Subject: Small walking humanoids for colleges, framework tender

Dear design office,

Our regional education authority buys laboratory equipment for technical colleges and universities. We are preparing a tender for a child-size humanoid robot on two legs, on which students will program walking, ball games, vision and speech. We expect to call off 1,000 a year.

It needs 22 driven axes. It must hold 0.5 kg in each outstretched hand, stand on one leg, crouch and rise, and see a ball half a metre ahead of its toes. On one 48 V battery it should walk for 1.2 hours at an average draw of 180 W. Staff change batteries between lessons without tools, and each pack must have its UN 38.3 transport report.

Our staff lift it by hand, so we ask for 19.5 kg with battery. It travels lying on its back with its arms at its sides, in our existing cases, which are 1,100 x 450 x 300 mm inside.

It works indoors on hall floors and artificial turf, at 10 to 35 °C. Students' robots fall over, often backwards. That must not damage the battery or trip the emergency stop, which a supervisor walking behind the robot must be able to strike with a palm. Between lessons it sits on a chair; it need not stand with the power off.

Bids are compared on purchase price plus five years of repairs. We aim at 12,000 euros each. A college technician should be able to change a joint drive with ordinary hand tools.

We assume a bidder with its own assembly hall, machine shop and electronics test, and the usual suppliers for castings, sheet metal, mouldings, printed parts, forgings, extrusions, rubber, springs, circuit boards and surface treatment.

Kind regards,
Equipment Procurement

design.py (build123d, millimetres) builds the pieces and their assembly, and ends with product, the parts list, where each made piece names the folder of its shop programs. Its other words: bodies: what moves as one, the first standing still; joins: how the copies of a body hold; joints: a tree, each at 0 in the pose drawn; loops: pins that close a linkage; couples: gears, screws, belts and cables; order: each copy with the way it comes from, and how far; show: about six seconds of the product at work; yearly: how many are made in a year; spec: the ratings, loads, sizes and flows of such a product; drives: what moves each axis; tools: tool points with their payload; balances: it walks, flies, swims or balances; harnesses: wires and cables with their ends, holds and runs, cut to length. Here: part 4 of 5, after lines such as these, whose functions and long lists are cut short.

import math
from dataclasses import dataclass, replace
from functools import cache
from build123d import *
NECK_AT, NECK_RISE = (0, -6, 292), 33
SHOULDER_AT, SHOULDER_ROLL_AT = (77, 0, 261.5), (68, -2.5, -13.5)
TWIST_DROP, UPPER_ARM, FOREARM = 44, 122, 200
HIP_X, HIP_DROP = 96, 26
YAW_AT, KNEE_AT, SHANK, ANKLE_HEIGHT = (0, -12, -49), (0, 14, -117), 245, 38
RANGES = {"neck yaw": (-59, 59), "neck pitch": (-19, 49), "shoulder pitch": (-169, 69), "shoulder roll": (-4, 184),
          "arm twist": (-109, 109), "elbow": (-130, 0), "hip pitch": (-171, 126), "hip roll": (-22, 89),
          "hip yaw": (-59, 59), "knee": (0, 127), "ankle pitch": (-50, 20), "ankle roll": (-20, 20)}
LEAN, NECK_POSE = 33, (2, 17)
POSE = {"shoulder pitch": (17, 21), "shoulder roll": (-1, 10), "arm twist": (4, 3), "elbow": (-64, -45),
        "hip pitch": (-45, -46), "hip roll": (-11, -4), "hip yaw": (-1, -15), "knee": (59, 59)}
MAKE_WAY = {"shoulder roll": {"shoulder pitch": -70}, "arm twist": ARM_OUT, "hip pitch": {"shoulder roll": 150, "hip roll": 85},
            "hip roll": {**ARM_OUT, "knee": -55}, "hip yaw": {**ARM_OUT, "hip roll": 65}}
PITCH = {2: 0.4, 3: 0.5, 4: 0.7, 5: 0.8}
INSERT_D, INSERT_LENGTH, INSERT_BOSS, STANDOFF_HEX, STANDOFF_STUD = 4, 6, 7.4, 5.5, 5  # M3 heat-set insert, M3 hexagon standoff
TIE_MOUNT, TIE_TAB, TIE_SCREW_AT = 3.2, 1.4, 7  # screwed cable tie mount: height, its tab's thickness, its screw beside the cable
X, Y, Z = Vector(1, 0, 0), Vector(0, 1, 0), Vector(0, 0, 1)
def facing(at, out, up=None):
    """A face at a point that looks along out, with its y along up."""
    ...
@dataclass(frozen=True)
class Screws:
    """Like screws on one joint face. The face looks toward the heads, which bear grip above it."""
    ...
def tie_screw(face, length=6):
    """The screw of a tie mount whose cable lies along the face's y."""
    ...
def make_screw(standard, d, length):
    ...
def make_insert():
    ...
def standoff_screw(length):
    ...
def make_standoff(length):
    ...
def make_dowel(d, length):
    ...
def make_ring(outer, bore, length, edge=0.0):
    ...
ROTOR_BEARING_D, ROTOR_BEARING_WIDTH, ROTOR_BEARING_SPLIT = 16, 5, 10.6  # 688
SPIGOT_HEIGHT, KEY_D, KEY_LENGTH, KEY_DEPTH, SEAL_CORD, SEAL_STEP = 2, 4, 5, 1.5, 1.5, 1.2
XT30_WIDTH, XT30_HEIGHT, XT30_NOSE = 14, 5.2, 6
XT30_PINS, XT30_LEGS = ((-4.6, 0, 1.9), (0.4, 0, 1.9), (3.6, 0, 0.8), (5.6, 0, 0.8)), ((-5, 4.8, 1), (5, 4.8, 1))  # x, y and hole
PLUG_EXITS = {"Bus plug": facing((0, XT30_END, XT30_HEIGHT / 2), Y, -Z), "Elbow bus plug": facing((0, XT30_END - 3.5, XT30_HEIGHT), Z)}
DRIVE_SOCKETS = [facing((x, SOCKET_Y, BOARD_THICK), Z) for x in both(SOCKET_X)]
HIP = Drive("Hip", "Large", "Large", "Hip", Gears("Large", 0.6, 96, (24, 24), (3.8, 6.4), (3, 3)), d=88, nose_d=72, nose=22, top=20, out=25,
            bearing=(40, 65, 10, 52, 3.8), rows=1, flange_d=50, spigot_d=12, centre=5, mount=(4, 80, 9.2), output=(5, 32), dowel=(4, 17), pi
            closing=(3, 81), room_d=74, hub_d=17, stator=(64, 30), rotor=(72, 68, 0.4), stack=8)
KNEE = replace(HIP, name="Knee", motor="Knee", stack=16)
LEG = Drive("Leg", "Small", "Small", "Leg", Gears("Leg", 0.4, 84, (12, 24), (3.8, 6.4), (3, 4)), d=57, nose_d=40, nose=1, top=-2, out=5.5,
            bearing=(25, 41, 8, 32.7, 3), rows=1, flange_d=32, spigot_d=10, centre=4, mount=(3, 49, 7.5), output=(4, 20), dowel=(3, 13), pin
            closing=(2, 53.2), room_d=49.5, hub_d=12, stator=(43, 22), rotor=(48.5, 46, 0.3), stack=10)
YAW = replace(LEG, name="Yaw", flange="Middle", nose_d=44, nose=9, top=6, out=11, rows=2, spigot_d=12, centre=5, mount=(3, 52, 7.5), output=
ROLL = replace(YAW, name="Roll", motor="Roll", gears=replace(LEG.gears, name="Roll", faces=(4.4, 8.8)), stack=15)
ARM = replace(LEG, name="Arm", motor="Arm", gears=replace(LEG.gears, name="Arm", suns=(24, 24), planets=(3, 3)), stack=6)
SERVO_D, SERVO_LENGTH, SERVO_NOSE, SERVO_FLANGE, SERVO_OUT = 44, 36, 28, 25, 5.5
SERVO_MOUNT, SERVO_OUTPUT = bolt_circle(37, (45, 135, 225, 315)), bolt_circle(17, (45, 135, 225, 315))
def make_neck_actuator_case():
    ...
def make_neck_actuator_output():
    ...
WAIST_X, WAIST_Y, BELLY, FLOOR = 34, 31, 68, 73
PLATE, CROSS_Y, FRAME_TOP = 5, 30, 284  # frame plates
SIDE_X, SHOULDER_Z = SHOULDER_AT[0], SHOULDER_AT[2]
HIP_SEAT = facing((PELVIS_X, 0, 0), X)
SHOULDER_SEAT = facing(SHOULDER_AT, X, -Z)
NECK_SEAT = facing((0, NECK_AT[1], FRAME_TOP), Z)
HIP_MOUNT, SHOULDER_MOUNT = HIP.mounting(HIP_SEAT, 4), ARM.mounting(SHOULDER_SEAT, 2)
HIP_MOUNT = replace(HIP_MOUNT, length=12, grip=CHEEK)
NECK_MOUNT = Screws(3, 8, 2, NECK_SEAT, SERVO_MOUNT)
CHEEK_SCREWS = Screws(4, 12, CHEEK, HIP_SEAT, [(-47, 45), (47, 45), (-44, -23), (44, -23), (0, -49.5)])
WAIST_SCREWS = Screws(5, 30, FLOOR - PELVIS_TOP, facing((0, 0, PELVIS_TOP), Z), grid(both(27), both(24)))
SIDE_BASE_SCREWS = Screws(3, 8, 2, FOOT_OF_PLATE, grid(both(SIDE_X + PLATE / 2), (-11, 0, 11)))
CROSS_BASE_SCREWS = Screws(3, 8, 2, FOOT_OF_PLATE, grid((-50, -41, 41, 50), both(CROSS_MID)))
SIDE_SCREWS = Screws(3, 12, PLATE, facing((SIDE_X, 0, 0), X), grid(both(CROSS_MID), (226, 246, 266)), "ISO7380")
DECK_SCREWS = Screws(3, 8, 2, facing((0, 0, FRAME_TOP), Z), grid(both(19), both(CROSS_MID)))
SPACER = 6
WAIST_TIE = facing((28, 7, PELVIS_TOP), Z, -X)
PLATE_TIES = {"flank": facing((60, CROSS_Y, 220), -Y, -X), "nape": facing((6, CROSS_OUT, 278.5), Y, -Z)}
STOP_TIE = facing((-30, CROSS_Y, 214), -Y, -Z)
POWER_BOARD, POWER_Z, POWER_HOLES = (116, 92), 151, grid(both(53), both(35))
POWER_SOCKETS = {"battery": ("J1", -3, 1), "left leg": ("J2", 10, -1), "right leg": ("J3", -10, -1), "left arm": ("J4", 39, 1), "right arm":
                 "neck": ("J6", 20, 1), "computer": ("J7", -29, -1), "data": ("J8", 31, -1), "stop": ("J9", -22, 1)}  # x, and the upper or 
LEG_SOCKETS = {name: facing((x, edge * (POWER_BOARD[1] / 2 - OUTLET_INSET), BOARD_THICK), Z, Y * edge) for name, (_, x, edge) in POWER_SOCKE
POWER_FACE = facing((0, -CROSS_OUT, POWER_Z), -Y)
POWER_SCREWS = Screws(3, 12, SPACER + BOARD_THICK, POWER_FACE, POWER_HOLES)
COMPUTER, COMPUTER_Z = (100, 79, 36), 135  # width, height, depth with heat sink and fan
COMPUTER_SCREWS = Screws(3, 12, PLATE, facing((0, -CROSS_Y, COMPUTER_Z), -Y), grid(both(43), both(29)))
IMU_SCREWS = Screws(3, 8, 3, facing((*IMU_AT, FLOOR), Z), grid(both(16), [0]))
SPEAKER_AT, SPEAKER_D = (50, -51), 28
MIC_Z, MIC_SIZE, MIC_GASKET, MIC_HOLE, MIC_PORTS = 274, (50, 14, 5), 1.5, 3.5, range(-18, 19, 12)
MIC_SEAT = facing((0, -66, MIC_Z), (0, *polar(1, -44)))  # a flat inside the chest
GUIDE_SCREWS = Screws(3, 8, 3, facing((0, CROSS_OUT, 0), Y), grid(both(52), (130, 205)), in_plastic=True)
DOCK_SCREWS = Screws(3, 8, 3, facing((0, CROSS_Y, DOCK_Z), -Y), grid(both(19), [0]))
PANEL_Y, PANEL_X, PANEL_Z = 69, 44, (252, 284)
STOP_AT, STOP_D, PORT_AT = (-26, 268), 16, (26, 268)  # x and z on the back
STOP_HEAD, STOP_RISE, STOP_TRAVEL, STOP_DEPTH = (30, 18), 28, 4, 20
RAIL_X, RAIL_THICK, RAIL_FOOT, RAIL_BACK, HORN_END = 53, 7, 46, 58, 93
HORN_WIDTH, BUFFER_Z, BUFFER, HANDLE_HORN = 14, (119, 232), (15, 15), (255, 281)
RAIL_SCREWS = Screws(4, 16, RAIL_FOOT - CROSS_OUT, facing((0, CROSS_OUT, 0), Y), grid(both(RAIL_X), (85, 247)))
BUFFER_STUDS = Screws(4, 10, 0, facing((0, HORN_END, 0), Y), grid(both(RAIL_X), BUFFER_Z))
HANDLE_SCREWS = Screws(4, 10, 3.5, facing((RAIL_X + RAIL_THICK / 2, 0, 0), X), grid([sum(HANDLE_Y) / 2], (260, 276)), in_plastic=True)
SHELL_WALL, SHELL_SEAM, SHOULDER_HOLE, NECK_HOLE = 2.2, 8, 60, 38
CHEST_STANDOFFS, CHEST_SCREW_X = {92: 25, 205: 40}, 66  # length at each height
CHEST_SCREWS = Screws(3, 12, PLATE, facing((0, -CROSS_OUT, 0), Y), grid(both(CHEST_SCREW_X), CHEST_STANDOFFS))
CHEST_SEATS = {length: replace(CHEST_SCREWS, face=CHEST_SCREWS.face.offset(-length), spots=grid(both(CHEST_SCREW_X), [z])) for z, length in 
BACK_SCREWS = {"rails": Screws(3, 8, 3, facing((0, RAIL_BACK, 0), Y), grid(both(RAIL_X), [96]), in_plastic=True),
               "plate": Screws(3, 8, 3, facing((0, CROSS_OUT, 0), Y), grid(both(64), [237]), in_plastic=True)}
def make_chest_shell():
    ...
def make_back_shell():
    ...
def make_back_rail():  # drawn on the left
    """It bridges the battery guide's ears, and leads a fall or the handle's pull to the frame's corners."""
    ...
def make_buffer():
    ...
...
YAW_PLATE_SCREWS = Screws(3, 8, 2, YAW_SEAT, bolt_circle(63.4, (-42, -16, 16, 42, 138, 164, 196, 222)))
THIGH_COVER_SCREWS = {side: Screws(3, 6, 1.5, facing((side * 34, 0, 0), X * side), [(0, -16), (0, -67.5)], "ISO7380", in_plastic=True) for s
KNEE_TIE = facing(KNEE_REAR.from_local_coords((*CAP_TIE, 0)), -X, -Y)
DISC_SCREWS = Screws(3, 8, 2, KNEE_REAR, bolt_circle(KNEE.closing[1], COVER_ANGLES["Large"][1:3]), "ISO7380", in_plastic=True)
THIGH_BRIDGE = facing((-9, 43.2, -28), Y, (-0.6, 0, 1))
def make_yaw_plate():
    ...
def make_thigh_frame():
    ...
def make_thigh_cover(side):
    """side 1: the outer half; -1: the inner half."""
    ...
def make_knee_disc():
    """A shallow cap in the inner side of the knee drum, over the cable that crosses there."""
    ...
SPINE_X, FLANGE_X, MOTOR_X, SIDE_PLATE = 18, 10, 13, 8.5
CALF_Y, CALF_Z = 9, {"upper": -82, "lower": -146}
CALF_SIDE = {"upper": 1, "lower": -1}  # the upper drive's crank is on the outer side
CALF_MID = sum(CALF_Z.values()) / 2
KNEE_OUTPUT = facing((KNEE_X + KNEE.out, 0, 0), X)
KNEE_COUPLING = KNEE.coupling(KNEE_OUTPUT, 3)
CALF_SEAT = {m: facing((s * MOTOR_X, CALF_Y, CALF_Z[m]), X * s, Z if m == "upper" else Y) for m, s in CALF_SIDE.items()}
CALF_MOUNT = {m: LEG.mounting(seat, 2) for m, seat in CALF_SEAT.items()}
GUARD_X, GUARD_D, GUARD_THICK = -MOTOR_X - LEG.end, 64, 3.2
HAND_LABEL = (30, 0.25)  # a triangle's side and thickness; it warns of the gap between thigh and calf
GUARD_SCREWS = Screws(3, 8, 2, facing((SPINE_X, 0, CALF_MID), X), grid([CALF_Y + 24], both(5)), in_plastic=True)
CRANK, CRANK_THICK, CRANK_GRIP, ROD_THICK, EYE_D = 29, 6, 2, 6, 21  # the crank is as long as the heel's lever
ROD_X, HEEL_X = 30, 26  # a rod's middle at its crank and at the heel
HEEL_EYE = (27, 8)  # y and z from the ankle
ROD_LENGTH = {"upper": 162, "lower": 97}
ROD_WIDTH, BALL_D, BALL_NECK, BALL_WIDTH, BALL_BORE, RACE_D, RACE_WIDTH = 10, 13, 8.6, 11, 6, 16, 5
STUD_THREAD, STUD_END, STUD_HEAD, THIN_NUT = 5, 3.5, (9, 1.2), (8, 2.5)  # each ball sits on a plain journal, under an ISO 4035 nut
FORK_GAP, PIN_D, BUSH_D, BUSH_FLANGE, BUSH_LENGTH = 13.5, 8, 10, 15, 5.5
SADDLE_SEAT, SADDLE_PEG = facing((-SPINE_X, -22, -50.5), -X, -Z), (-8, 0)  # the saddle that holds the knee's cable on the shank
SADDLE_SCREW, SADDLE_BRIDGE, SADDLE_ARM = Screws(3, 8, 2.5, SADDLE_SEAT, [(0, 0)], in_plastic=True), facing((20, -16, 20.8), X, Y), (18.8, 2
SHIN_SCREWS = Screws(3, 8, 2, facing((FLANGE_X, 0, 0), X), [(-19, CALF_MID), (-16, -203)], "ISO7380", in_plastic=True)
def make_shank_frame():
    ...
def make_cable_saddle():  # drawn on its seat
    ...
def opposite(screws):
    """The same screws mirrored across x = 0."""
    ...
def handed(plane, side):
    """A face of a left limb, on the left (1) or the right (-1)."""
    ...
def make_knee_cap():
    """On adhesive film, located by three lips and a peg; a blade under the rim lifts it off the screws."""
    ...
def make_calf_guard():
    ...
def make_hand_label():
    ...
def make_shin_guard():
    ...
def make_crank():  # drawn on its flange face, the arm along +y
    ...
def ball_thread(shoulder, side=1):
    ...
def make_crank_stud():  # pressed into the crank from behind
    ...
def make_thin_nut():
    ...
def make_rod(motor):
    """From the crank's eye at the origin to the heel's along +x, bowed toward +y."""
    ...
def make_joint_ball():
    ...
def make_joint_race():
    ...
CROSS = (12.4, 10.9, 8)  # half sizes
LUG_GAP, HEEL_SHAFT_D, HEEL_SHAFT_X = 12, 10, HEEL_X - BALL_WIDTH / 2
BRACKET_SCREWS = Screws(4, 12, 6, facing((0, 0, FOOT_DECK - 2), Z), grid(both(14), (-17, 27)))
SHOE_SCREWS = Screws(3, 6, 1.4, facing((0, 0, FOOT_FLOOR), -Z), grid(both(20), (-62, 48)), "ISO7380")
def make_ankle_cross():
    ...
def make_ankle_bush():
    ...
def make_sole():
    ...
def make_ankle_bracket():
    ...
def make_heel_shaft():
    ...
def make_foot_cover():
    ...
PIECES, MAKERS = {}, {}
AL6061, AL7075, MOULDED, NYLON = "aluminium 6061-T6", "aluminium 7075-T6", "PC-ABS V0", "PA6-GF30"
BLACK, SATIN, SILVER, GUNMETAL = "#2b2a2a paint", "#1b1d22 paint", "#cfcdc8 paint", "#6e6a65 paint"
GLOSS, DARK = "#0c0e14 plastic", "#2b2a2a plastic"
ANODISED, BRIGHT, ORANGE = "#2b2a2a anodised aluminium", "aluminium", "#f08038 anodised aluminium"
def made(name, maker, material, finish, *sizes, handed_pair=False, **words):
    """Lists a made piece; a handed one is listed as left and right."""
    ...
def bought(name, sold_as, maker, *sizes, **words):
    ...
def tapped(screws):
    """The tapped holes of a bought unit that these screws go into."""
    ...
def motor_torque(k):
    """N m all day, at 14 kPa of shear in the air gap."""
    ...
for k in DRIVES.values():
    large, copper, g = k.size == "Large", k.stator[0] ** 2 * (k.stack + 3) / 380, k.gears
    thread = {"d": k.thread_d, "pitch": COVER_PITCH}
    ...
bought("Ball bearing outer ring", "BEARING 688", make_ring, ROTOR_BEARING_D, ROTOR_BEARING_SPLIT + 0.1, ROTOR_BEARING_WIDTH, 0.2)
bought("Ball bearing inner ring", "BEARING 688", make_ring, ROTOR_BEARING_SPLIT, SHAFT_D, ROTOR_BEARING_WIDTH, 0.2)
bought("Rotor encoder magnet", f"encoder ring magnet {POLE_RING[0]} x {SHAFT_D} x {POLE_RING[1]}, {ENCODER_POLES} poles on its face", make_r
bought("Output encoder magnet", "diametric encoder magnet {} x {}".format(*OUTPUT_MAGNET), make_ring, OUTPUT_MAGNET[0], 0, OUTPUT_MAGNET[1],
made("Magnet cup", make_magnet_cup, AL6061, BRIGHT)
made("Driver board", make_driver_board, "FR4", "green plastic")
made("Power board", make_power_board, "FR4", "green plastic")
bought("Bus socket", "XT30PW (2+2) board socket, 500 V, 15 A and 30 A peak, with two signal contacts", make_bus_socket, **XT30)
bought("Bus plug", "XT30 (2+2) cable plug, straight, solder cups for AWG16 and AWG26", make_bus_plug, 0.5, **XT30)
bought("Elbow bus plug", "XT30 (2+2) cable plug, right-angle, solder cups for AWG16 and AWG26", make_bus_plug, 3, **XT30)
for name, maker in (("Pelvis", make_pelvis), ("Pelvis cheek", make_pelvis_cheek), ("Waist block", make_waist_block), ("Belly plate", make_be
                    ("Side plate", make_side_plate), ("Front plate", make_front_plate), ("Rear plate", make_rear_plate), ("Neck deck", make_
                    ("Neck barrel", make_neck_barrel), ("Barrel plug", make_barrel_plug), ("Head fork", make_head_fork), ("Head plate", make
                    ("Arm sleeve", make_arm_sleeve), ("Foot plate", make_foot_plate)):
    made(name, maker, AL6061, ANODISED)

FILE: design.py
for name, maker in (("Shoulder yoke", make_shoulder_yoke), ("Elbow bracket", make_elbow_bracket), ("Hip yoke", make_hip_yoke),
                    ("Yaw plate", make_yaw_plate), ("Crank", make_crank), ("Ankle bracket", make_ankle_bracket), ("Back rail", make_back_rail)):
    made(name, maker, AL7075, ANODISED)
for name, maker in (("Shoulder block", make_shoulder_block), ("Elbow hub", make_elbow_hub), ("Hip block", make_hip_block),
                    ("Thigh frame", make_thigh_frame), ("Shank frame", make_shank_frame)):
    made(name, maker, AL7075, ANODISED, handed_pair=True)
for name, maker, finish in (("Chest shell", make_chest_shell, SILVER), ("Back shell", make_back_shell, SILVER),
                            ("Head front shell", make_head_front_shell, SATIN), ("Head rear shell", make_head_rear_shell, SATIN),
                            ("Calf guard", make_calf_guard, BLACK), ("Shin guard", make_shin_guard, BLACK), ("Foot cover", make_foot_cover, GUNMETAL)):
    made(name, maker, MOULDED, finish)
made("Battery guide", make_battery_guide, MOULDED, "black plastic")
made("Handle", make_handle, NYLON, "black plastic")
made("Ear cap", make_ear_cap, MOULDED, SATIN)
made("Face shield", make_face_shield, "PC", GLOSS)
made("Fork cap", make_fork_cap, "PC", DARK)
made("Shoulder collar", make_shoulder_collar, MOULDED, BLACK)

for limb, cuff in CUFFS.items():
    made(f"{limb} yoke cover", make_yoke_cover, MOULDED, BLACK, cuff)
    made(f"{limb} rear cuff", make_rear_cuff, MOULDED, BLACK, cuff)
for name, maker, *sizes in (("Shoulder cover", make_shoulder_cover), ("Hip cover", make_hip_cover), ("Knee cap", make_knee_cap), ("Knee disc", make_knee_disc),
                            ("Outer arm cover", make_upper_arm_cover, 1), ("Inner arm cover", make_upper_arm_cover, -1),
                            ("Outer thigh cover", make_thigh_cover, 1), ("Inner thigh cover", make_thigh_cover, -1)):
    made(name, maker, MOULDED, BLACK, *sizes, handed_pair=True)
made("Forearm", make_forearm, NYLON, BLACK, 1, handed_pair=True)
made("Inner forearm", make_forearm, NYLON, BLACK, -1, handed_pair=True)
made("Cable saddle", make_cable_saddle, NYLON, "black plastic", handed_pair=True)
made("Trim ring", make_trim_ring, AL6061, ORANGE)
made("Long rod", make_rod, AL7075, ORANGE, "upper")
made("Short rod", make_rod, AL7075, ORANGE, "lower")
made("Ankle cross", make_ankle_cross, "alloy steel 42CrMo4", "blackened steel")
made("Neck pin", make_neck_pin, "alloy steel 42CrMo4", "blackened steel")
made("Heel shaft", make_heel_shaft, "alloy steel 42CrMo4", "blackened steel", threads=[ball_thread(HEEL_SHAFT_X, side) for side in (1, -1)])
made("Crank stud", make_crank_stud, "alloy steel 42CrMo4", "blackened steel", threads=[ball_thread(CRANK_THICK)])
bought("Thin nut M5, thread lock", f"ISO4035 M{STUD_THREAD}", make_thin_nut)
made("Sole", make_sole, "rubber NR", "black rubber")
made("Hand ball", make_hand_ball, "rubber EPDM", "black rubber")
made("Microphone gasket", make_microphone_gasket, "foam", "black rubber")
made("Camera window", make_camera_window, "acrylic", "clear")

NECK_ACTUATOR = "brushless servo actuator 44 mm, 48 V, 30:1 planetary, 6 N m peak, with encoder and CAN driver"
bought("Neck actuator case", NECK_ACTUATOR, make_neck_actuator_case, material="aluminium", finish=ANODISED, grams=165, threads=tapped(Screws(3, 8, 2, Plane.XY, SERVO_MOUNT)))
bought("Neck actuator output", NECK_ACTUATOR, make_neck_actuator_output, material="steel", finish="steel", grams=30,
       threads=tapped(Screws(3, 8, 2, Plane.XY.offset(SERVO_OUT), SERVO_OUTPUT)))
BALL_JOINT = f"high-misalignment spherical plain bearing {BALL_BORE} x {RACE_D} x {BALL_WIDTH}, PTFE lined"
bought("Joint ball", BALL_JOINT, make_joint_ball, material="bearing steel", finish="chrome", grams=6)
bought("Joint race", BALL_JOINT, make_joint_race, material="bearing steel", finish="steel", grams=3)
bought("Ankle bush", "flanged plain bush 8 x 10 x 5.5, flange 15, plastic", make_ankle_bush, material="bearing plastic", finish="dark grey plastic", grams=0.5)
bought("Battery", "lithium-ion battery pack 13S, 48 V 5 Ah, 30 A, with protection board, thermistor, power button and two pinch latches", make_battery, material="PC-ABS V0", finish="#2b2a2a plastic", grams=1200)
bought("Buffer", "rubber buffer {} x {}, NR 70 Shore A, on a steel stud M4 x 10".format(*BUFFER), make_buffer, material="rubber NR on steel", finish="black rubber", grams=6,
       threads=[{"male": True, "d": BUFFER_STUDS.d, "pitch": PITCH[BUFFER_STUDS.d], "from": [0, 0, 0], "to": [0, 0, -BUFFER_STUDS.length]}])
bought("Battery dock", "floating blind-mate battery connector, 60 V 30 A, solder cups", make_battery_dock, material="PBT", finish="black plastic", grams=10)
bought("Computer", "embedded AI computer 12 V 25 W, with heat sink, fan, radio and five CAN ports", make_computer, material="aluminium", finish="dark grey paint", grams=260,
       threads=tapped(COMPUTER_SCREWS))
bought("Inertial unit", "nine-axis inertial measurement unit, 5 V", make_inertial_unit, material="aluminium", finish="red paint", grams=14)
bought("Speaker", "sealed voice speaker 28 mm, 8 ohm 2 W, with leads", make_speaker, material="steel", finish="zinc steel", grams=6)
bought("Microphone array", "four-microphone array module, 5 V USB", make_microphone_array, material="ABS", finish="black plastic", grams=5)
bought("Stereo camera", "stereo depth camera, 95 mm baseline, USB 5 V 2 W", make_stereo_camera, material="aluminium", finish="#14141a paint", grams=105, threads=tapped(CAMERA_SCREWS))
bought("Camera lens", PIECES["Stereo camera"]["bought"], make_camera_lens, material="glass", finish="chrome", grams=0.2)
STOP_BUTTON = "emergency stop button 16 mm, 30 mm head, twist release, 2 NC, short body"
bought("Stop button", STOP_BUTTON, make_stop_button, material="PA6", finish="yellow plastic", grams=9,
       threads=[{"male": True, "d": STOP_D, "pitch": 1, "from": [0, 0, 0], "to": [0, 0, -STOP_DEPTH]}])
bought("Stop mushroom", STOP_BUTTON, make_stop_mushroom, material="PA6", finish="red plastic", grams=6)
bought("Service socket", "panel Ethernet socket, 16 mm barrel", make_service_socket, material="brass", finish="nickel", grams=14, threads=PIECES["Stop button"]["threads"])
bought("Panel nut", "panel nut M16 x 1", make_panel_nut, material="brass", finish="nickel", grams=3,
       threads=[{"male": False, "d": STOP_D, "pitch": 1, "from": [0, 0, 0], "to": [0, 0, 3]}])
bought("Tie mount", "screw-on cable tie mount 14.5 x 9, low, for M3", make_tie_mount, material="PA66", finish="black plastic", grams=0.2)
bought("Heat-set insert", f"INSERT M3x{INSERT_LENGTH}", make_insert)
bought("Hand warning label", "self-adhesive warning label ISO 7010 W024, crushing of hands, side {} mm, polycarbonate film {} mm".format(*HAND_LABEL), make_hand_label,
       material="PC", finish="yellow plastic", grams=0.1)
for length in (BROW_STANDOFF, *CHEST_STANDOFFS.values()):
    bought(f"Standoff {length}", f"aluminium hexagon standoff M3 x {length}, male and female", make_standoff, length, material="aluminium", finish="aluminium",
           grams=round(length * 0.07, 1), threads=[{"male": True, "d": 3, "pitch": PITCH[3], "from": [0, 0, 0], "to": [0, 0, -STANDOFF_STUD]}, *tapped(standoff_screw(length))])
bought("Board spacer", "aluminium round spacer M3 x 6, plain, outside 6", make_ring, 6, 3.2, SPACER, material="aluminium", finish="aluminium", grams=0.3)

SIDES = {"left": 1, "right": -1}
FRAME, JOINTS = {}, []


def swung(at, axis, angle):
    return Pos(at) * Location((0, 0, 0), tuple(axis), angle)


def world(body, point):
    return (FRAME[body] * Pos(Vector(point))).position


def heading(body, way):
    return world(body, way) - FRAME[body].position


def listed(vector):
    return [round(v, 5) for v in vector]


def hinge(name, on, moves, at, axis, angle=0.0, limits=None, kind="hinge"):
    """Adds a joint, and the frame of the body that it moves."""
    FRAME[moves] = FRAME[on] * swung(at, axis, angle)
    JOINTS.append({"name": name, "type": kind, "on": on, "moves": moves, "at": listed(world(on, at)), "axis": listed(heading(on, axis))})
    if limits:
        JOINTS[-1]["range"] = [round(limit - angle, 2) for limit in limits]


def leg_axes(s):
    return (("hip pitch", "hip block", (s * HIP_X, 0, 0), X), ("hip roll", "hip yoke", (0, 0, -HIP_DROP), -Y * s),
            ("hip yaw", "thigh", YAW_AT, Z * s), ("knee", "shank", KNEE_AT, X))


def arm_axes(s):
    return (("shoulder pitch", "shoulder block", (s * SIDE_X, 0, SHOULDER_Z), X), ("shoulder roll", "shoulder yoke", (s * SHOULDER_ROLL_AT[0], *SHOULDER_ROLL_AT[1:]), -Y * s),
            ("arm twist", "upper arm", (0, 0, -TWIST_DROP), Z * s), ("elbow", "forearm", (0, 0, -UPPER_ARM), X))


def ankle_drop(s, knee):
    """How far an ankle lies below the hips, at this bend of its knee."""
    place = Rot(-LEAN, 0, 0)
    for name, _, at, axis in leg_axes(s):
        place *= swung(at, axis, knee if name == "knee" else POSE[name][s < 0])
    return -(place * Pos(0, 0, -SHANK)).position.Z


DROP = ankle_drop(1, POSE["knee"][0])
POSE["knee"] = (POSE["knee"][0], min((a / 10 for a in range(400, 760)), key=lambda a: abs(ankle_drop(-1, a) - DROP)))
FRAME["trunk"] = Pos(0, 0, DROP + ANKLE_HEIGHT) * Rot(-LEAN, 0, 0)
hinge("neck yaw", "trunk", "neck", NECK_AT, Z, NECK_POSE[0], RANGES["neck yaw"])
hinge("neck pitch", "neck", "head", (0, 0, NECK_RISE), X, NECK_POSE[1], RANGES["neck pitch"])
for side, s in SIDES.items():
    for axes in (arm_axes(s), leg_axes(s)):
        parent = "trunk"
        for name, link, at, axis in axes:
            hinge(f"{side} {name}", parent, f"{side} {link}", at, axis, POSE[name][s < 0], RANGES[name])
            parent = f"{side} {link}"
    up = [heading(parent, way).Z for way in (X, Y, Z)]
    hinge(f"{side} ankle pitch", parent, f"{side} ankle cross", (0, 0, -SHANK), X, math.degrees(math.atan2(-up[1], up[2])), RANGES["ankle pitch"])
    hinge(f"{side} ankle roll", f"{side} ankle cross", f"{side} foot", (0, 0, 0), Y, math.degrees(math.asin(up[0])), RANGES["ankle roll"])
for joint in JOINTS:
    side, _, name = joint["name"].partition(" ")
    if name in MAKE_WAY:
        joint["after"] = {f"{side} {other}": angle for other, angle in MAKE_WAY[name].items()}
    if joint["name"] == "right hip roll":
        joint["after"] |= {f"left {other}": angle for other, angle in MAKE_WAY["hip yaw"].items()}

# ================================================================ copies, in the order of assembly
PLACES, BODIES, JOINS, COUPLES, MOTORS, LOOPS = {}, {"trunk": []}, [], [], [], []
CAPS, MOUNTS, SOCKETS, PLUGS = {}, {}, {}, {}  # what the wiring is held by and ends in
BENCHES = [[]]  # the order itself, then the groups being built aside


def copy(name, body, place=Location(), **joins):
    """Places a copy on a body; a word such as glue= names what it is joined to."""
    place = Location(place) if isinstance(place, Plane) else place
    PLACES.setdefault(name, []).append(FRAME[body] * place)
    label = f"{name}-{len(PLACES[name])}"
    BODIES.setdefault(body, []).append(label)
    JOINS.extend([label, other, how] for how, other in joins.items())
    return label


def step(copies, body, way, travel=40):
    BENCHES[-1].append({"put": list(copies), "from": listed(heading(body, way)), "travel": travel})


def fit(name, body, way, place=Location(), travel=40, **joins):
    """Places a copy and puts it in from that way."""
    label = copy(name, body, place, **joins)
    step([label], body, way, travel)
    return label


def aside():
    BENCHES.append([])


def bring(group, body, way, travel=80):
    """Ends the group that is being built aside, and puts it in."""
    steps = BENCHES.pop()
    BENCHES[-1].append({"group": group, "steps": steps})
    step([f"@{group}"], body, way, travel)


def fasten(screws, body, s=1, within=Location(), well=15):
    screws = opposite(screws) if s < 0 else screws
    name = bought(screws.name, screws.code, make_screw, screws.standard, screws.d, screws.length, finish="blackened steel")
    face = within * Location(screws.face)
    step([copy(name, body, face * Pos(*spot, screws.grip)) for spot in screws.spots], body, Plane(face).z_dir, screws.length + well)


def on_seats(name, seats, body, **joins):
    """Puts a copy on each seat of a pattern."""
    step([copy(name, body, Location(seats.face) * Pos(spot), **joins) for spot in seats.spots], body, seats.face.z_dir, 20)


def tie_mount(name, body, face, s=1, length=6):
    seat = handed(face, s)
    MOUNTS[name] = (fit("Tie mount", body, seat.z_dir, Location(seat) * Rot(0, 0, 90 - 90 * s), 8), body, seat)
    fasten(tie_screw(face, length), body, s)


def fit_board(name, body, place, seats, **joins):
    """A board goes in with its bus sockets on it; seats: {name of the socket: its place on the board}."""
    top = Plane(place).z_dir
    aside()
    board = fit(name, body, top, place, **joins)
    for socket, seat in seats.items():
        SOCKETS[socket] = (board, fit("Bus socket", body, top, place * Location(seat), 10, solder=board), body, place * Location(seat))
    bring(f"{board} with sockets", body, top, 40)


def plug_in(*sockets, kind="Bus plug", way_out=()):
    """Pushes a plug into each of these sockets, and keeps it as the end of a harness; way_out: its further moves, where it can't come straight."""
    for name in sockets:
        board, socket, body, place = SOCKETS[name]
        plug = fit(kind, body, Plane(place).y_dir, place, XT30_NOSE + 1, press=socket)
        if way_out:
            BENCHES[-1][-1] = {"put": [plug], "path": [listed(heading(body, way)) for way in (Plane(place).y_dir * (XT30_NOSE + 1), *way_out)]}
        back = Plane(place * Location(PLUG_EXITS[kind]))
        PLUGS[name] = {"on": board, "drawn": plug, "after": plug, "by": "XT30 2+2", "keyed": "label and length",
                       "at": listed(world(body, back.origin)), "out": listed(heading(body, back.z_dir)), "row": listed(heading(body, back.x_dir)),
                       "pins": {str(n): listed(world(body, back.from_local_coords((x, 0)))) for n, (x, _, _) in enumerate(XT30_PINS, 1)}}


def dowel(d, length):
    return bought(f"Dowel {d}x{length}", f"ISO2338 {d}x{length}", make_dowel, d, length)


RATINGS = {"shoulder pitch": (14, 18), "shoulder roll": (14, 18), "arm twist": (14, 18), "elbow": (14, 18), "hip pitch": (30, 7), "hip roll": (35, 13),
           "hip yaw": (20, 18), "knee": (60, 12.5), "ankle pitch": (20, 18), "ankle roll": (20, 18)}  # peak N m, rad/s
# Both calf drives work both ankle axes through their cranks; each is listed under one axis, with the other


def build_drive(side, name, k, seat, output, axis=None, rides=False):
    """Builds a drive aside and brings it, from behind, to its seat: in the link before the joint, or riding in the one that it turns."""
    s, joint = SIDES[side], next(j for j in JOINTS if j["name"] == f"{side} {name}")
    on, moves, rotor, stage = joint["on"], joint["moves"], f"{side} {name} rotor", f"{side} {name} first stage"
    if rides:
        on, moves = moves, on
    seat = handed(seat, s)
    here, there, front = Location(seat), Location(handed(output, s)) * Pos(0, 0, -k.out), seat.z_dir
    for body in (rotor, stage):
        hinge(body, on, body, seat.origin, front)
        FRAME[body] = FRAME[on]
    aside()
    housing = fit(f"{k.name} drive housing", on, -front, here)
    inner = []
    for row in range(1, k.rows + 1):
        level = Pos(0, 0, k.top - row * k.bearing[2])
        outer = copy(f"{k.size} output bearing outer ring", on, here * level)
        inner.append(copy(f"{k.size} output bearing inner ring", moves, there * level))
        step([outer, inner[-1]], on, -front, 70)
    flange = fit(f"{k.flange} output flange", moves, Plane(there).z_dir, there)
    JOINS.extend([flange, ring, "press"] for ring in inner)
    fit(dowel(k.dowel[0], 8), moves, Plane(there).z_dir, there * Pos(0, k.dowel[1], k.out - 5), press=flange)
    carriers = fit(f"{k.name} planet carriers", moves, -Plane(there).z_dir, there, 60, press=flange)
    fasten(k.centre_screw, moves, within=there)
    fit(dowel(KEY_D, KEY_LENGTH), on, -seat.y_dir, here * Pos(0, -k.key_root, k.key_z) * Rot(90, 0, 0), press=housing)
    fit(f"{k.gears.name} ring gear", on, -front, here, 60, glue=housing)
    first = fit(f"{k.gears.name} first carrier", stage, -front, here, 60)
    fit(f"{k.size} gear seal", on, -front, here * Pos(0, 0, k.gear_rear + SEAL_STEP / 2))
    fit(f"{k.size} gear cover", on, -front, here * Pos(0, 0, k.motor_front))
    aside()
    shield = fit(f"{k.motor} end shield", on, -front, here)
    races = []
    for n in (2, 1):
        place = here * Pos(0, 0, k.hub_front - n * ROTOR_BEARING_WIDTH)
        races.append(copy("Ball bearing inner ring", rotor, place))
        step([copy("Ball bearing outer ring", on, place, glue=shield), races[-1]], on, front)
    stator = fit(f"{k.motor} stator", on, front, here, glue=shield)
    aside()
    shaft = fit(f"{k.motor} rotor shaft", rotor, front, here)
    JOINS.extend([shaft, race, "press"] for race in races)
    magnets = fit(f"{k.motor} rotor", rotor, -front, here, glue=shaft)
    sun = fit(f"{k.gears.name} sun gear", rotor, front, here, press=shaft)
    bring(rotor, on, front, 45)
    fit("Rotor encoder magnet", rotor, -front, here * Pos(0, 0, k.tail), glue=shaft)
    bring(f"{side} {name} motor", on, -front, 50)
    cup = fit("Magnet cup", moves, -Plane(there).z_dir, there * Pos(0, 0, k.magnet), glue=carriers)
    fit("Output encoder magnet", moves, -Plane(there).z_dir, there * Pos(0, 0, k.magnet), glue=cup)
    # A drive's two sockets are wired alike; the right limbs use them in mirror image
    fit_board("Driver board", on, here * Location(k.board_screws.face), {f"{side} {name} {n}": at for n, at in enumerate(DRIVE_SOCKETS[::s], 1)}, solder=stator)
    fasten(k.board_screws, on, within=here)
    CAPS[f"{side} {name}"] = fit(f"{k.size} drive cap", on, -front, here * Location(k.board_screws.face))
    fasten(k.cap_screws, on, within=here)
    bring(f"{side} {name} drive", on, -front)
    sense = round(heading(on, front).dot(Vector(joint["axis"]))) * (-1 if rides else 1)
    for body, gear, ratio in ((rotor, sun, k.gears.ratio), (stage, first, k.gears.stage(1))):
        COUPLES.append({"follows": body, "drive": joint["name"], "ratio": sense * ratio, "between": [gear, carriers], "unit": True})
    peak, speed = RATINGS[axis or name]
    MOTORS.append({"joint": f"{side} {axis or name}", "by": [stator, magnets], "rated": round(min(0.9 * motor_torque(k) * k.gears.ratio, peak / 2), 1),
                   "peak": peak, "speed": round(math.degrees(speed)), "brake": False})


def neck_actuator(joint, on, moves, seat, output):
    pair = [copy("Neck actuator case", on, seat), copy("Neck actuator output", moves, output.offset(-SERVO_OUT))]
    step(pair, on, -seat.z_dir, 55)
    MOTORS.append({"joint": joint, "by": pair, "rated": 2, "peak": 6, "speed": 460, "brake": False})


def build_trunk():
    body = "trunk"
    fit("Pelvis", body, Z)
    for side, s in SIDES.items():
        aside()
        fit("Pelvis cheek", body, X * s, Rot(0, 0, 90 - 90 * s))
        build_drive(side, "hip pitch", HIP, HIP_SEAT, HIP_OUTPUT)
        fasten(HIP_MOUNT, body, s)
        bring(f"{side} hip", body, X * s)
        fasten(CHEEK_SCREWS, body, s)
        tie_mount(f"{side} waist", body, WAIST_TIE, s)
        plug_in(f"{side} hip pitch 1", f"{side} hip pitch 2")
    fit("Waist block", body, Z)
    aside()
    belly = fit("Belly plate", body, -Z)
    fit("Rear plate", body, Z)
    for side, s in SIDES.items():
        for name, face in PLATE_TIES.items():
            tie_mount(f"{side} {name}", body, face, s)
    tie_mount("stop", body, STOP_TIE)
    fit("Battery dock", body, -Y)
    fasten(DOCK_SCREWS, body)
    fit("Front plate", body, Z)
    fasten(CROSS_BASE_SCREWS, body)
    bring("frame", body, Z)
    fasten(WAIST_SCREWS, body)
    fit("Computer", body, X, travel=140)
    fasten(COMPUTER_SCREWS, body)
    fit("Inertial unit", body, Z)
    fasten(IMU_SCREWS, body)
    step([copy("Board spacer", body, Location(POWER_FACE) * Pos(spot)) for spot in POWER_HOLES], body, -Y)
    fit_board("Power board", body, Location(POWER_FACE.offset(SPACER)), LEG_SOCKETS)
    fasten(POWER_SCREWS, body)
    plug_in(*LEG_SOCKETS)
    fit("Speaker", body, Z, Pos(*SPEAKER_AT, FLOOR), 20, glue=belly)
    fit("Battery guide", body, Y)
    fasten(GUIDE_SCREWS, body)
    for s in SIDES.values():
        fit("Back rail", body, X * s, Pos((s - 1) * RAIL_X, 0, 0))
    fasten(RAIL_SCREWS, body)
    for side, s in SIDES.items():
        aside()
        fit("Side plate", body, X * s, Rot(0, 0, 90 - 90 * s))
        build_drive(side, "shoulder pitch", ARM, SHOULDER_SEAT, SHOULDER_OUTPUT)
        fasten(SHOULDER_MOUNT, body, s)
        plug_in(f"{side} shoulder pitch 1", f"{side} shoulder pitch 2")
        bring(f"{side} shoulder", body, X * s)
        fasten(SIDE_SCREWS, body, s)
    fasten(SIDE_BASE_SCREWS, body)
    aside()
    fit("Neck deck", body, Z)
    neck_actuator("neck yaw", body, "neck", NECK_SEAT, NECK_OUTPUT)
    fasten(NECK_MOUNT, body)
    bring("neck deck", body, Z)
    fasten(DECK_SCREWS, body)


def build_head():
    fit("Neck barrel", "neck", Z)
    fasten(NECK_COUPLING, "neck")
    neck_actuator("neck pitch", "neck", "head", NOD_SEAT, NOD_OUTPUT)
    fasten(NOD_MOUNT, "neck")
    idle = facing((-BARREL_X, 0, NECK_RISE), X)
    plug = fit("Barrel plug", "neck", -X, idle)
    race = copy("Ball bearing inner ring", "head", facing((-BARREL_X, 0, 0), X))
    step([copy("Ball bearing outer ring", "neck", idle, press=plug), race], "neck", -X)
    aside()
    fork = fit("Head fork", "head", Z)
    fit("Head plate", "head", -Y)
    fasten(HEAD_PLATE_SCREWS, "head")
    tie_mount("head", "head", HEAD_TIE)
    lenses = [copy("Camera lens", "head", facing((x, CAMERA_FRONT + 1.5, WINDOW_Z), -Y)) for x, _ in LENSES]
    step([copy("Stereo camera", "head"), *lenses], "head", -Y)
    fasten(CAMERA_SCREWS, "head")
    bring("head frame", "head", Z)
    fasten(NOD_COUPLING, "head")
    pin = fit("Neck pin", "head", -X, facing((FORK_CAP_THICK + 0.2 - FORK_X, 0, 0), X), glue=fork)
    JOINS.append([pin, race, "glue"])
    aside()
    shell = fit("Head front shell", "head", -Y)
    on_seats("Heat-set insert", BROW_SEATS, "head", press=shell)
    on_seats(f"Standoff {BROW_STANDOFF}", BROW_SEATS, "head")
    bring("brow", "head", -Y, 90)
    fasten(BROW_SCREWS, "head")
    aside()
    face = fit("Face shield", "head", -Y, glue=shell)
    fit("Camera window", "head", Y, glue=face)
    bring("face", "head", -Y)
    for s in SIDES.values():
        fit("Fork cap", "head", X * s, facing((s * (FORK_X - FORK_CAP_THICK), 0, 0), X * s), 10, glue=fork)
        ear = fit("Ear cap", "head", Y, ear_seat(s), glue=shell)
        fit("Trim ring", "head", X * s, ear_seat(s), glue=ear)
    on_seats(f"Standoff {NAPE_STANDOFF}", NAPE_SEATS, "head")


def roll_joint(side, limb, block, k, seat, output, mount):
    """The roll drive in its block, and its cover."""
    body, s = f"{side} {limb} block", SIDES[side]
    build_drive(side, f"{limb} roll", k, seat, output)
    fasten(mount, body, s)
    fit(f"{block} cover {side}", body, Y, travel=70)
    fasten(barrel_screws(k, seat), body, s)


def dress_yoke(body, limb):
    screws = CUFFS[limb].screws
    aside()
    cover = fit(f"{limb} yoke cover", body, -Y)
    on_seats("Heat-set insert", screws, body, press=cover)
    fit("Trim ring", body, -Y, facing((0, COVER_FACE + RING_SEAT, 0), -Y), glue=cover)
    bring(f"{body} cover", body, -Y)
    fit(f"{limb} rear cuff", body, Y)
    fasten(CUFFS[limb].anchor, body)
    fasten(screws, body)


def build_arm(side):
    s = SIDES[side]
    block, yoke_body, upper, fore = (f"{side} {link}" for _, link, _, _ in arm_axes(s))
    aside()
    core = fit(f"Shoulder block {side}", block, X * s)
    fit("Shoulder collar", block, -X * s, facing((0, 0, 0), X * s), glue=core)
    bring(f"{side} shoulder block", block, X * s)
    fasten(SHOULDER_COUPLING, block, s)
    roll_joint(side, "shoulder", "Shoulder", ARM, SHOULDER_ROLL_SEAT, SHOULDER_ROLL_OUTPUT, SHOULDER_ROLL_MOUNT)
    plug_in(f"{side} shoulder roll 2", kind="Elbow bus plug", way_out=((-6 * s, 4, 0), -Z * 20))
    aside()
    fit("Arm sleeve", upper, Z)
    build_drive(side, "arm twist", ARM, TWIST_SEAT, TWIST_OUTPUT, rides=True)
    fasten(TWIST_MOUNT, upper, s)
    aside()
    fit("Elbow bracket", upper, -Z, Rot(0, 0, 90 - 90 * s))
    build_drive(side, "elbow", ARM, ELBOW_SEAT, ELBOW_OUTPUT)
    fasten(ELBOW_MOUNT, upper, s)
    bring(f"{side} elbow", upper, -Z)
    for screws in SLEEVE_SCREWS:
        fasten(screws, upper)
    plug_in(f"{side} arm twist 2", kind="Elbow bus plug")
    plug_in(f"{side} elbow 1", f"{side} arm twist 1")
    for which, out in (("Outer", 1), ("Inner", -1)):
        if out < 0:
            aside()
        cover = fit(f"{which} arm cover {side}", upper, X * s * out)
        if out < 0:
            on_seats("Heat-set insert", ARM_SEAM_SCREW if s > 0 else opposite(ARM_SEAM_SCREW), upper, press=cover)
            bring(f"{side} inner arm cover", upper, X * s * out, 40)
        fasten(ARM_COVER_SCREWS[out], upper, s)
    fasten(ARM_SEAM_SCREW, upper, s)
    fit(f"Elbow hub {side}", fore, X * s)
    fasten(ELBOW_COUPLING, fore, s)
    aside()
    forearm = fit(f"Forearm {side}", fore, X * s)
    for screws in (FOREARM_SCREWS, WRIST_SCREW):
        on_seats("Heat-set insert", screws if s > 0 else opposite(screws), fore, press=forearm)
    bring(f"{side} forearm", fore, X * s, 50)
    fit(f"Inner forearm {side}", fore, -X * s, travel=70)
    for screws in (FOREARM_SCREWS, WRIST_SCREW):
        fasten(screws, fore, s)
    fit("Hand ball", fore, -Z, Pos(0, 0, -FOREARM), 35, glue=forearm)
    fit("Shoulder yoke", yoke_body, Z)
    fasten(TWIST_COUPLING, yoke_body)
    bring(f"{side} arm", yoke_body, -Y)
    fasten(SHOULDER_ROLL_COUPLING, yoke_body)
    plug_in(f"{side} shoulder roll 1", kind="Elbow bus plug")
    dress_yoke(yoke_body, "Shoulder")

def crank_place(side, motor):
    """Where a crank points when its rod reaches the heel: its flange face, its eye and the heel's, in the shank."""
    out = SIDES[side] * CALF_SIDE[motor]
    heel = (FRAME[f"{side} shank"].inverse() * FRAME[f"{side} foot"] * Pos(out * HEEL_X, *HEEL_EYE)).position
    hub = Vector(out * ROD_X, CALF_Y, CALF_Z[motor])
    span = heel - hub
    flat = math.hypot(span.Y, span.Z)
    angle = math.atan2(span.Z, span.Y) - math.acos((CRANK ** 2 + span.length ** 2 - ROD_LENGTH[motor] ** 2) / (2 * CRANK * flat))
    arm = Vector(0, math.cos(angle), math.sin(angle))
    return facing((out * (MOTOR_X + LEG.out), CALF_Y, CALF_Z[motor]), X * out, arm), hub + arm * CRANK, heel


def build_foot(side):
    foot, cross_body = f"{side} foot", f"{side} ankle cross"
    aside()
    plate = fit("Foot plate", foot, -Z)
    bracket = fit("Ankle bracket", foot, Z)
    fasten(BRACKET_SCREWS, foot)
    aside()
    cross = fit("Ankle cross", cross_body, Z)
    for way in (Y, -Y):
        fit("Ankle bush", cross_body, way, facing(way * CROSS[1], way), press=cross)
    bring(f"{side} cross", foot, Z)
    fit(dowel(PIN_D, 40), foot, -Y, facing((0, -20, 0), Y), 45, press=bracket)
    aside()
    on_seats("Heat-set insert", SHOE_SCREWS, foot, press=fit("Foot cover", foot, Z))
    bring(f"{side} shoe", foot, Z, 50)
    fasten(SHOE_SCREWS, foot)
    fit("Heel shaft", foot, X, facing((0, *HEEL_EYE), X), press=bracket)
    fit("Sole", foot, -Z, glue=plate)
    bring(foot, f"{side} shank", -Z, 40)
    for way in (X, -X):
        fit(dowel(PIN_D, 12), cross_body, way, facing(way * (SPINE_X - 12.2), way), 20, press=cross)


def build_leg(side):
    s = SIDES[side]
    block, yoke_body, thigh, shank = (f"{side} {link}" for _, link, _, _ in leg_axes(s))
    fit(f"Hip block {side}", block, X * s)
    fasten(HIP_COUPLING, block, s)
    roll_joint(side, "hip", "Hip", ROLL, HIP_ROLL_SEAT, HIP_ROLL_OUTPUT, HIP_ROLL_MOUNT)
    plug_in(f"{side} hip roll 2")
    aside()
    fit("Yaw plate", thigh, Z)
    build_drive(side, "hip yaw", YAW, YAW_SEAT, YAW_OUTPUT, rides=True)
    fasten(YAW_MOUNT, thigh, s)
    fit(f"Thigh frame {side}", thigh, -Z, travel=70)
    fasten(YAW_PLATE_SCREWS, thigh)
    build_drive(side, "knee", KNEE, KNEE_SEAT, KNEE_OUTPUT)
    fasten(KNEE_MOUNT, thigh, s)
    tie_mount(f"{side} knee", thigh, KNEE_TIE, s, 4)
    plug_in(f"{side} hip yaw 2", f"{side} knee 2", kind="Elbow bus plug")
    plug_in(f"{side} knee 1")
    fit(f"Outer thigh cover {side}", thigh, X * s, travel=50)
    fasten(THIGH_COVER_SCREWS[1], thigh, s)
    fit("Hip yoke", yoke_body, Z)
    fasten(YAW_COUPLING, yoke_body)
    bring(thigh, yoke_body, -Y)
    fasten(HIP_ROLL_COUPLING, yoke_body)
    dress_yoke(yoke_body, "Hip")
    aside()
    frame = fit(f"Shank frame {side}", shank, X * s)
    for way in (X, -X):
        fit("Ankle bush", shank, -way, facing(way * FORK_GAP - Z * SHANK, -way), 10, press=frame)
    build_foot(side)
    for motor, rod_name, axis, other in (("upper", "Long rod", "ankle pitch", "ankle roll"), ("lower", "Short rod", "ankle roll", "ankle pitch")):
        crank, rod = f"{side} {motor} crank", f"{side} {motor} rod"
        face, eye, heel = crank_place(side, motor)
        out = face.z_dir
        hinge(crank, shank, crank, face.origin, X)
        FRAME[crank] = FRAME[shank]
        hinge(rod, crank, rod, eye, X, kind="ball")
        FRAME[rod] = FRAME[shank]
        build_drive(side, f"{motor} crank", LEG, CALF_SEAT[motor], handed(face, s), axis)
        MOTORS[-1]["with"] = f"{side} {other}"
        fasten(CALF_MOUNT[motor], shank, s)
        aside()
        fit("Crank stud", crank, -out, Location(face) * Pos(0, CRANK, 0), press=fit("Crank", crank, out, face))
        bring(crank, crank, out, 40)
        fasten(LEG.coupling(face, CRANK_GRIP), crank)
        along = (heel - eye).normalized()
        lie = Location(Plane(eye, x_dir=along, z_dir=along.cross(-Y)))
        seats = ((crank, facing(eye - out * BALL_WIDTH / 2, out)), (f"{side} foot", facing(out * HEEL_SHAFT_X + (0, *HEEL_EYE), out)))
        aside()
        bar = fit(rod_name, rod, out, lie)
        for x, (body, seat) in zip((0, ROD_LENGTH[motor]), seats):
            step([copy("Joint race", rod, lie * Pos(x, 0, 0), press=bar), copy("Joint ball", body, seat.offset(BALL_WIDTH / 2))], rod, Plane(lie).z_dir)
        bring(rod, shank, out, 30)  # with the ankle level, so that stud and heel shaft are parallel
        for body, seat in seats:
            fit("Thin nut M5, thread lock", body, seat.z_dir, seat.offset(BALL_WIDTH), 15)
        LOOPS.append({"between": [rod, f"{side} foot"], "type": "ball", "at": listed(world(shank, heel)), "axis": listed(heading(shank, X))})
    fit("Shin guard", shank, -Y, travel=60)
    for out in (1, -1):
        fasten(SHIN_SCREWS, shank, out)
    bring(shank, shank, X * s, 100)
    fasten(KNEE_COUPLING, shank, s)
    fit(f"Knee cap {side}", shank, X * s, glue=frame)
    plug_in(*(f"{side} {socket}" for socket in ("hip roll 1", "hip yaw 1", "upper crank 2", "upper crank 1", "lower crank 1")))


def close_leg(side):
    """The covers go on over the cables."""
    s, thigh, shank = SIDES[side], f"{side} thigh", f"{side} shank"
    fit(f"Inner thigh cover {side}", thigh, -X * s, travel=45)
    fasten(THIGH_COVER_SCREWS[-1], thigh, s)
    fit(f"Cable saddle {side}", shank, -X * s, handed(SADDLE_SEAT, s), 30)
    fasten(SADDLE_SCREW, shank, s, well=SADDLE_ARM[1] + 2)
    for out in (1, -1):
        guard = fit("Calf guard", shank, X * out, Pos(0, 0, CALF_MID) * Rot(0, 90 - 90 * out, 0) * Pos(0, 0, -CALF_MID), 30)
        fasten(GUARD_SCREWS, shank, out)
        fit("Hand warning label", shank, X * out, facing((out * (GUARD_X + GUARD_THICK), CALF_Y, CALF_Z["upper"]), X * out), 10, glue=guard)
    fit(f"Knee disc {side}", thigh, -X * s, travel=20)
    fasten(DISC_SCREWS, thigh, s)


def close_trunk():
    fit("Head rear shell", "head", Y, travel=70)
    fasten(NAPE_SCREWS, "head")
    aside()
    chest = fit("Chest shell", "trunk", -Y)
    for length, seats in CHEST_SEATS.items():
        on_seats("Heat-set insert", seats, "trunk", press=chest)
        on_seats(f"Standoff {length}", seats, "trunk")
    inward = MIC_SEAT.z_dir
    gasket = fit("Microphone gasket", "trunk", inward, MIC_SEAT, glue=chest)
    fit("Microphone array", "trunk", inward, facing(MIC_SEAT.offset(MIC_GASKET + MIC_SIZE[2]).origin, -inward), glue=gasket)
    bring("chest", "trunk", -Y, 100)
    fasten(CHEST_SCREWS, "trunk")
    aside()
    fit("Back shell", "trunk", Y)
    stop, port = (facing((x, PANEL_Y, z), Y) for x, z in (STOP_AT, PORT_AT))
    hinge("stop button", "trunk", "stop mushroom", stop.origin, -Y, limits=(0, STOP_TRAVEL), kind="slide")
    JOINTS[-1]["holds_by"] = [copy("Stop button", "trunk", stop), copy("Stop mushroom", "stop mushroom", facing((0, 0, 0), Y))]
    step(JOINTS[-1]["holds_by"], "trunk", Y)
    fit("Service socket", "trunk", Y, port)
    for x, z in (STOP_AT, PORT_AT):
        fit("Panel nut", "trunk", -Y, facing((x, PANEL_Y - SHELL_WALL, z), -Y))
    bring("back", "trunk", Y)
    for screws in BACK_SCREWS.values():
        fasten(screws, "trunk")
    on_seats("Buffer", BUFFER_STUDS, "trunk")
    fit("Handle", "trunk", Y)
    for s in SIDES.values():
        fasten(HANDLE_SCREWS, "trunk", s)
    fit("Battery", "trunk", Y, travel=60, snap="Battery guide-1")


build_trunk()
for side in SIDES:
    build_leg(side)
    build_arm(side)
    close_leg(side)
build_head()
close_trunk()


# ================================================================ wiring
# Rails: the battery gives 48 V through a 30 A blade fuse. On the power board two switches in series feed the drives' rail; the computer's
#   permit reaches each through its own contact of the stop button. The computer reads the rail's volts and amps, tries each switch at the start,
#   drops both permits on any stop (button or radio), and holds the drives to 12 A a leg (20 A for half a second).
# A chopper, on a fuse and a thermal link of its own, burns what they return above 57 V. The pack is charged off the robot.
# Five fused buses: each leg 15 A, each arm 5 A, the neck 2 A. On a fuse of its own, a converter gives the computer 12 V at 3 A.
# Each bus is 48 V, ground and a twisted CAN pair, handed on from drive to drive by XT30 (2+2) plugs of 15 A (30 A peak).
# A drive's own board carries its motor's bridge and both encoders.
# A bus is terminated on the power board and in its last drive. A winding's heat is reckoned from its current and the board's thermistor.
# The computer feeds its fan, and at 5 V the camera, microphones and inertial unit; it drives the speaker. There are no brakes.
HARNESSES = []
LEG_WIRE, CALF_WIRE, ARM_WIRE, NECK_WIRE = ("AWG16", 12), ("AWG18", 5), ("AWG22", 1.2), ("AWG24", 0.5)  # size, and amps without end
CAN_PAIR = {"kind": "2x0.14 twisted pair robot cable, 120 ohm, FEP", "d": 1.7}


def led(body, *points, s=1):
    """Points of a left limb's cable, for either side."""
    return [listed(world(body, (s * x, y, z))) for x, y, z in points]


def plugged(on, by, body, at, out, row):
    return {"on": on, "by": by, "at": listed(world(body, at)), "out": listed(heading(body, out)), "row": listed(heading(body, row))}


def held(body, at, along, s=1, **by):
    return {**by, "at": led(body, at, s=s)[0], "along": listed(heading(body, (s * along.X, along.Y, along.Z)))}


def tied(name, d):
    """A bundle of that diameter on its tie mount."""
    mount, body, face = MOUNTS[name]
    return held(body, tuple(face.offset(TIE_MOUNT + d / 2).origin), face.y_dir, tie=mount)


def bridged(body, face, d, s, on):
    """A bundle of that diameter on a tie bridge of that copy."""
    return held(body, face.offset(d / 2).origin, face.y_dir, s, tie=on)


def once(step_with, end):
    """An end or hold that is fitted at a step of its own."""
    return {**end, "after": step_with}


def power_socket(name):
    return {"board": "Power board-1", "ref": POWER_SOCKETS[name][0], "keyed": "label and length"}


def harness(name, after, first, last, way, cover=None, holds=None, **cores):
    run = ["a", *way, "b"]
    HARNESSES.append({"name": name, "after": after, "ends": {"a": first, "b": last}, "holds": holds or {},
                      "runs": [{"via": run, "cover": cover} if cover else run], **cores})


def bus(wire, feed=None):
    """The two supply wires and the twisted CAN pair of a bus; those from the power board start on its numbered nets."""
    plus, high, low = (f"BUS{feed}>+48V", f"CAN{feed}H>CANH", f"CAN{feed}L>CANL") if feed else ("+48V", "CANH", "CANL")
    size, amps = wire
    return {"wires": [[plus, "a.1", "b.1", f"{size} silicone red", amps], ["GND", "a.2", "b.2", f"{size} silicone black", amps]],
            "cables": [{**CAN_PAIR, "from": "a", "to": "b", "cores": [[high, "3", "3", "yellow", 0.05], [low, "4", "4", "green", 0.05]]}]}


def wire_leg(side):
    s, n = SIDES[side], 1 + (side == "right")
    block, _, thigh, shank = (f"{side} {link}" for _, link, _, _ in leg_axes(s))
    cover, inner, saddle = f"Hip cover {side}-1", f"Inner thigh cover {side}-1", f"Cable saddle {side}-1"
    harness(f"{side} leg feed", f"@{side} hip", PLUGS[f"{side} leg"], PLUGS[f"{side} hip pitch 2"],
            [84, *led("trunk", (9, -32, 78), (6, -13, 64), s=s)], "twisted", **bus(LEG_WIRE, n))
    harness(f"{side} hip loop", MOUNTS[f"{side} waist"][0], PLUGS[f"{side} hip pitch 1"], PLUGS[f"{side} hip roll 2"],
            [40, *led("trunk", (9, 8, 50), s=s), "waist", 196, *led("trunk", (55, 10, 58), (80, 40, 45), s=s), *led(block, (-10, 38, 40), s=s), "post", 14], "braid",
            {"waist": tied(f"{side} waist", 6.2), "post": once(cover, bridged(block, HIP_POST, 6.2, s, cover))}, **bus(LEG_WIRE))
    harness(f"{side} thigh loop", f"Knee cap {side}-1", PLUGS[f"{side} hip roll 1"], PLUGS[f"{side} hip yaw 1"],
            [88, *led(block, (14, 42, 15), (26, 50, 12), (24, 53, -2), s=s), "hip", 152, *led(thigh, (-32, 68, 28), (-61, 50, 11), (-33, 39, -10), s=s), "port", 41.5], "braid",
            {"hip": bridged(block, HIP_BRIDGE, 6.2, s, cover), "port": once(inner, bridged(thigh, THIGH_BRIDGE, 6.2, s, inner))}, **bus(LEG_WIRE))
    harness(f"{side} thigh link", f"@{side} knee drive", PLUGS[f"{side} hip yaw 2"], PLUGS[f"{side} knee 1"],
            [40, *led(thigh, (-18, 29, -73), s=s)], **bus(LEG_WIRE))
    harness(f"{side} knee loop", PLUGS[f"{side} knee 2"]["drawn"], PLUGS[f"{side} knee 2"], PLUGS[f"{side} upper crank 2"],
            [62, *led(thigh, (-39, -2, -92), (-38, -16, -100), (-38, -14, -115), s=s), "knee", 50, *led(shank, (-37, 2, -17), s=s), "saddle", 16.5], "braid",
            {"knee": tied(f"{side} knee", 5.2), "saddle": once(saddle, bridged(shank, Plane(Location(SADDLE_SEAT) * Location(SADDLE_BRIDGE)), 5.2, s, saddle))},
            **bus(CALF_WIRE))
    harness(f"{side} calf link", f"Knee cap {side}-1", PLUGS[f"{side} upper crank 1"], PLUGS[f"{side} lower crank 1"],
            [48, *led(shank, (-45, 27, -46), s=s), "motor", 64, "calf", 58, *led(shank, (30, 53, -132), s=s)], "braid",
            {"motor": held(shank, (-38.5, 38.5, -72), Vector(0, 1, -3).normalized(), s, by="tape", on=CAPS[f"{side} upper crank"]),
             "calf": held(shank, (0, 43, -114), Vector(1, 0, -1).normalized(), s, by="tape", on=f"Shank frame {side}-1")}, **bus(CALF_WIRE))


def wire_arm(side):
    s, n = SIDES[side], 1 + (side == "right")
    block, _, upper, _ = (f"{side} {link}" for _, link, _, _ in arm_axes(s))
    cover, outer = f"Shoulder cover {side}-1", f"Outer arm cover {side}-1"
    harness(f"{side} arm feed", PLUGS[f"{side} shoulder pitch 1"]["drawn"], once("@neck deck", power_socket(f"{side} arm")), PLUGS[f"{side} shoulder pitch 1"],
            [58, *led("trunk", (35, -28, 219), s=s)], "twisted", **bus(ARM_WIRE, 2 + n))
    harness(f"{side} shoulder loop", PLUGS[f"{side} shoulder pitch 2"]["drawn"], PLUGS[f"{side} shoulder pitch 2"], PLUGS[f"{side} shoulder roll 2"],
            [44, *led("trunk", (37, 14, 220), s=s), "flank", 182, *led("trunk", (80, 19, 219), (98, 18, 219), (107, 50, 220), (109, 66, 250), s=s), "post", 16], "braid",
            {"flank": once(f"@{side} shoulder", tied(f"{side} flank", 4)), "post": once(cover, bridged(block, SHOULDER_POST, 4, s, cover))}, **bus(ARM_WIRE))
    harness(f"{side} arm loop", f"@{side} elbow", PLUGS[f"{side} shoulder roll 1"], PLUGS[f"{side} arm twist 1"],
            [51, *led(block, (42, 33, -4), (52, 38, -2), (65, 35, -4), s=s), "shoulder", 170, *led(upper, (14, 45, 18), (14, 70, -20), (9, 60, -52), s=s), "port", 13], "braid",
            {"shoulder": once(f"@{side} arm", bridged(block, SHOULDER_BRIDGE, 4, s, cover)), "port": once(outer, bridged(upper, ARM_BRIDGE, 4, s, outer))}, **bus(ARM_WIRE))
    harness(f"{side} arm link", f"@{side} elbow", PLUGS[f"{side} arm twist 2"], PLUGS[f"{side} elbow 1"],
            [47, *led(upper, (-11, 26, -72), (-22, 12, -81), s=s)], **bus(ARM_WIRE))


def computer_port(by, u, v):
    """A socket on an edge of the computer's carrier, placed from its middle."""
    out, row = (X * (u / abs(u)), Z) if abs(u) == COMPUTER[0] / 2 else (Z * (v / abs(v)), X)
    return plugged("Computer-1", by, "trunk", (u, 11 - CROSS_Y, COMPUTER_Z + v), out, row)


def leads(size, amps, **colours):
    return [[net, f"a.{pin}", f"b.{pin}", f"{size} {colour}", amps] for pin, (net, colour) in enumerate(colours.items(), 1)]


def ready_made(kind, d, amps):
    return [{"kind": kind, "d": d, "from": "a", "to": "b", "amps": amps}]
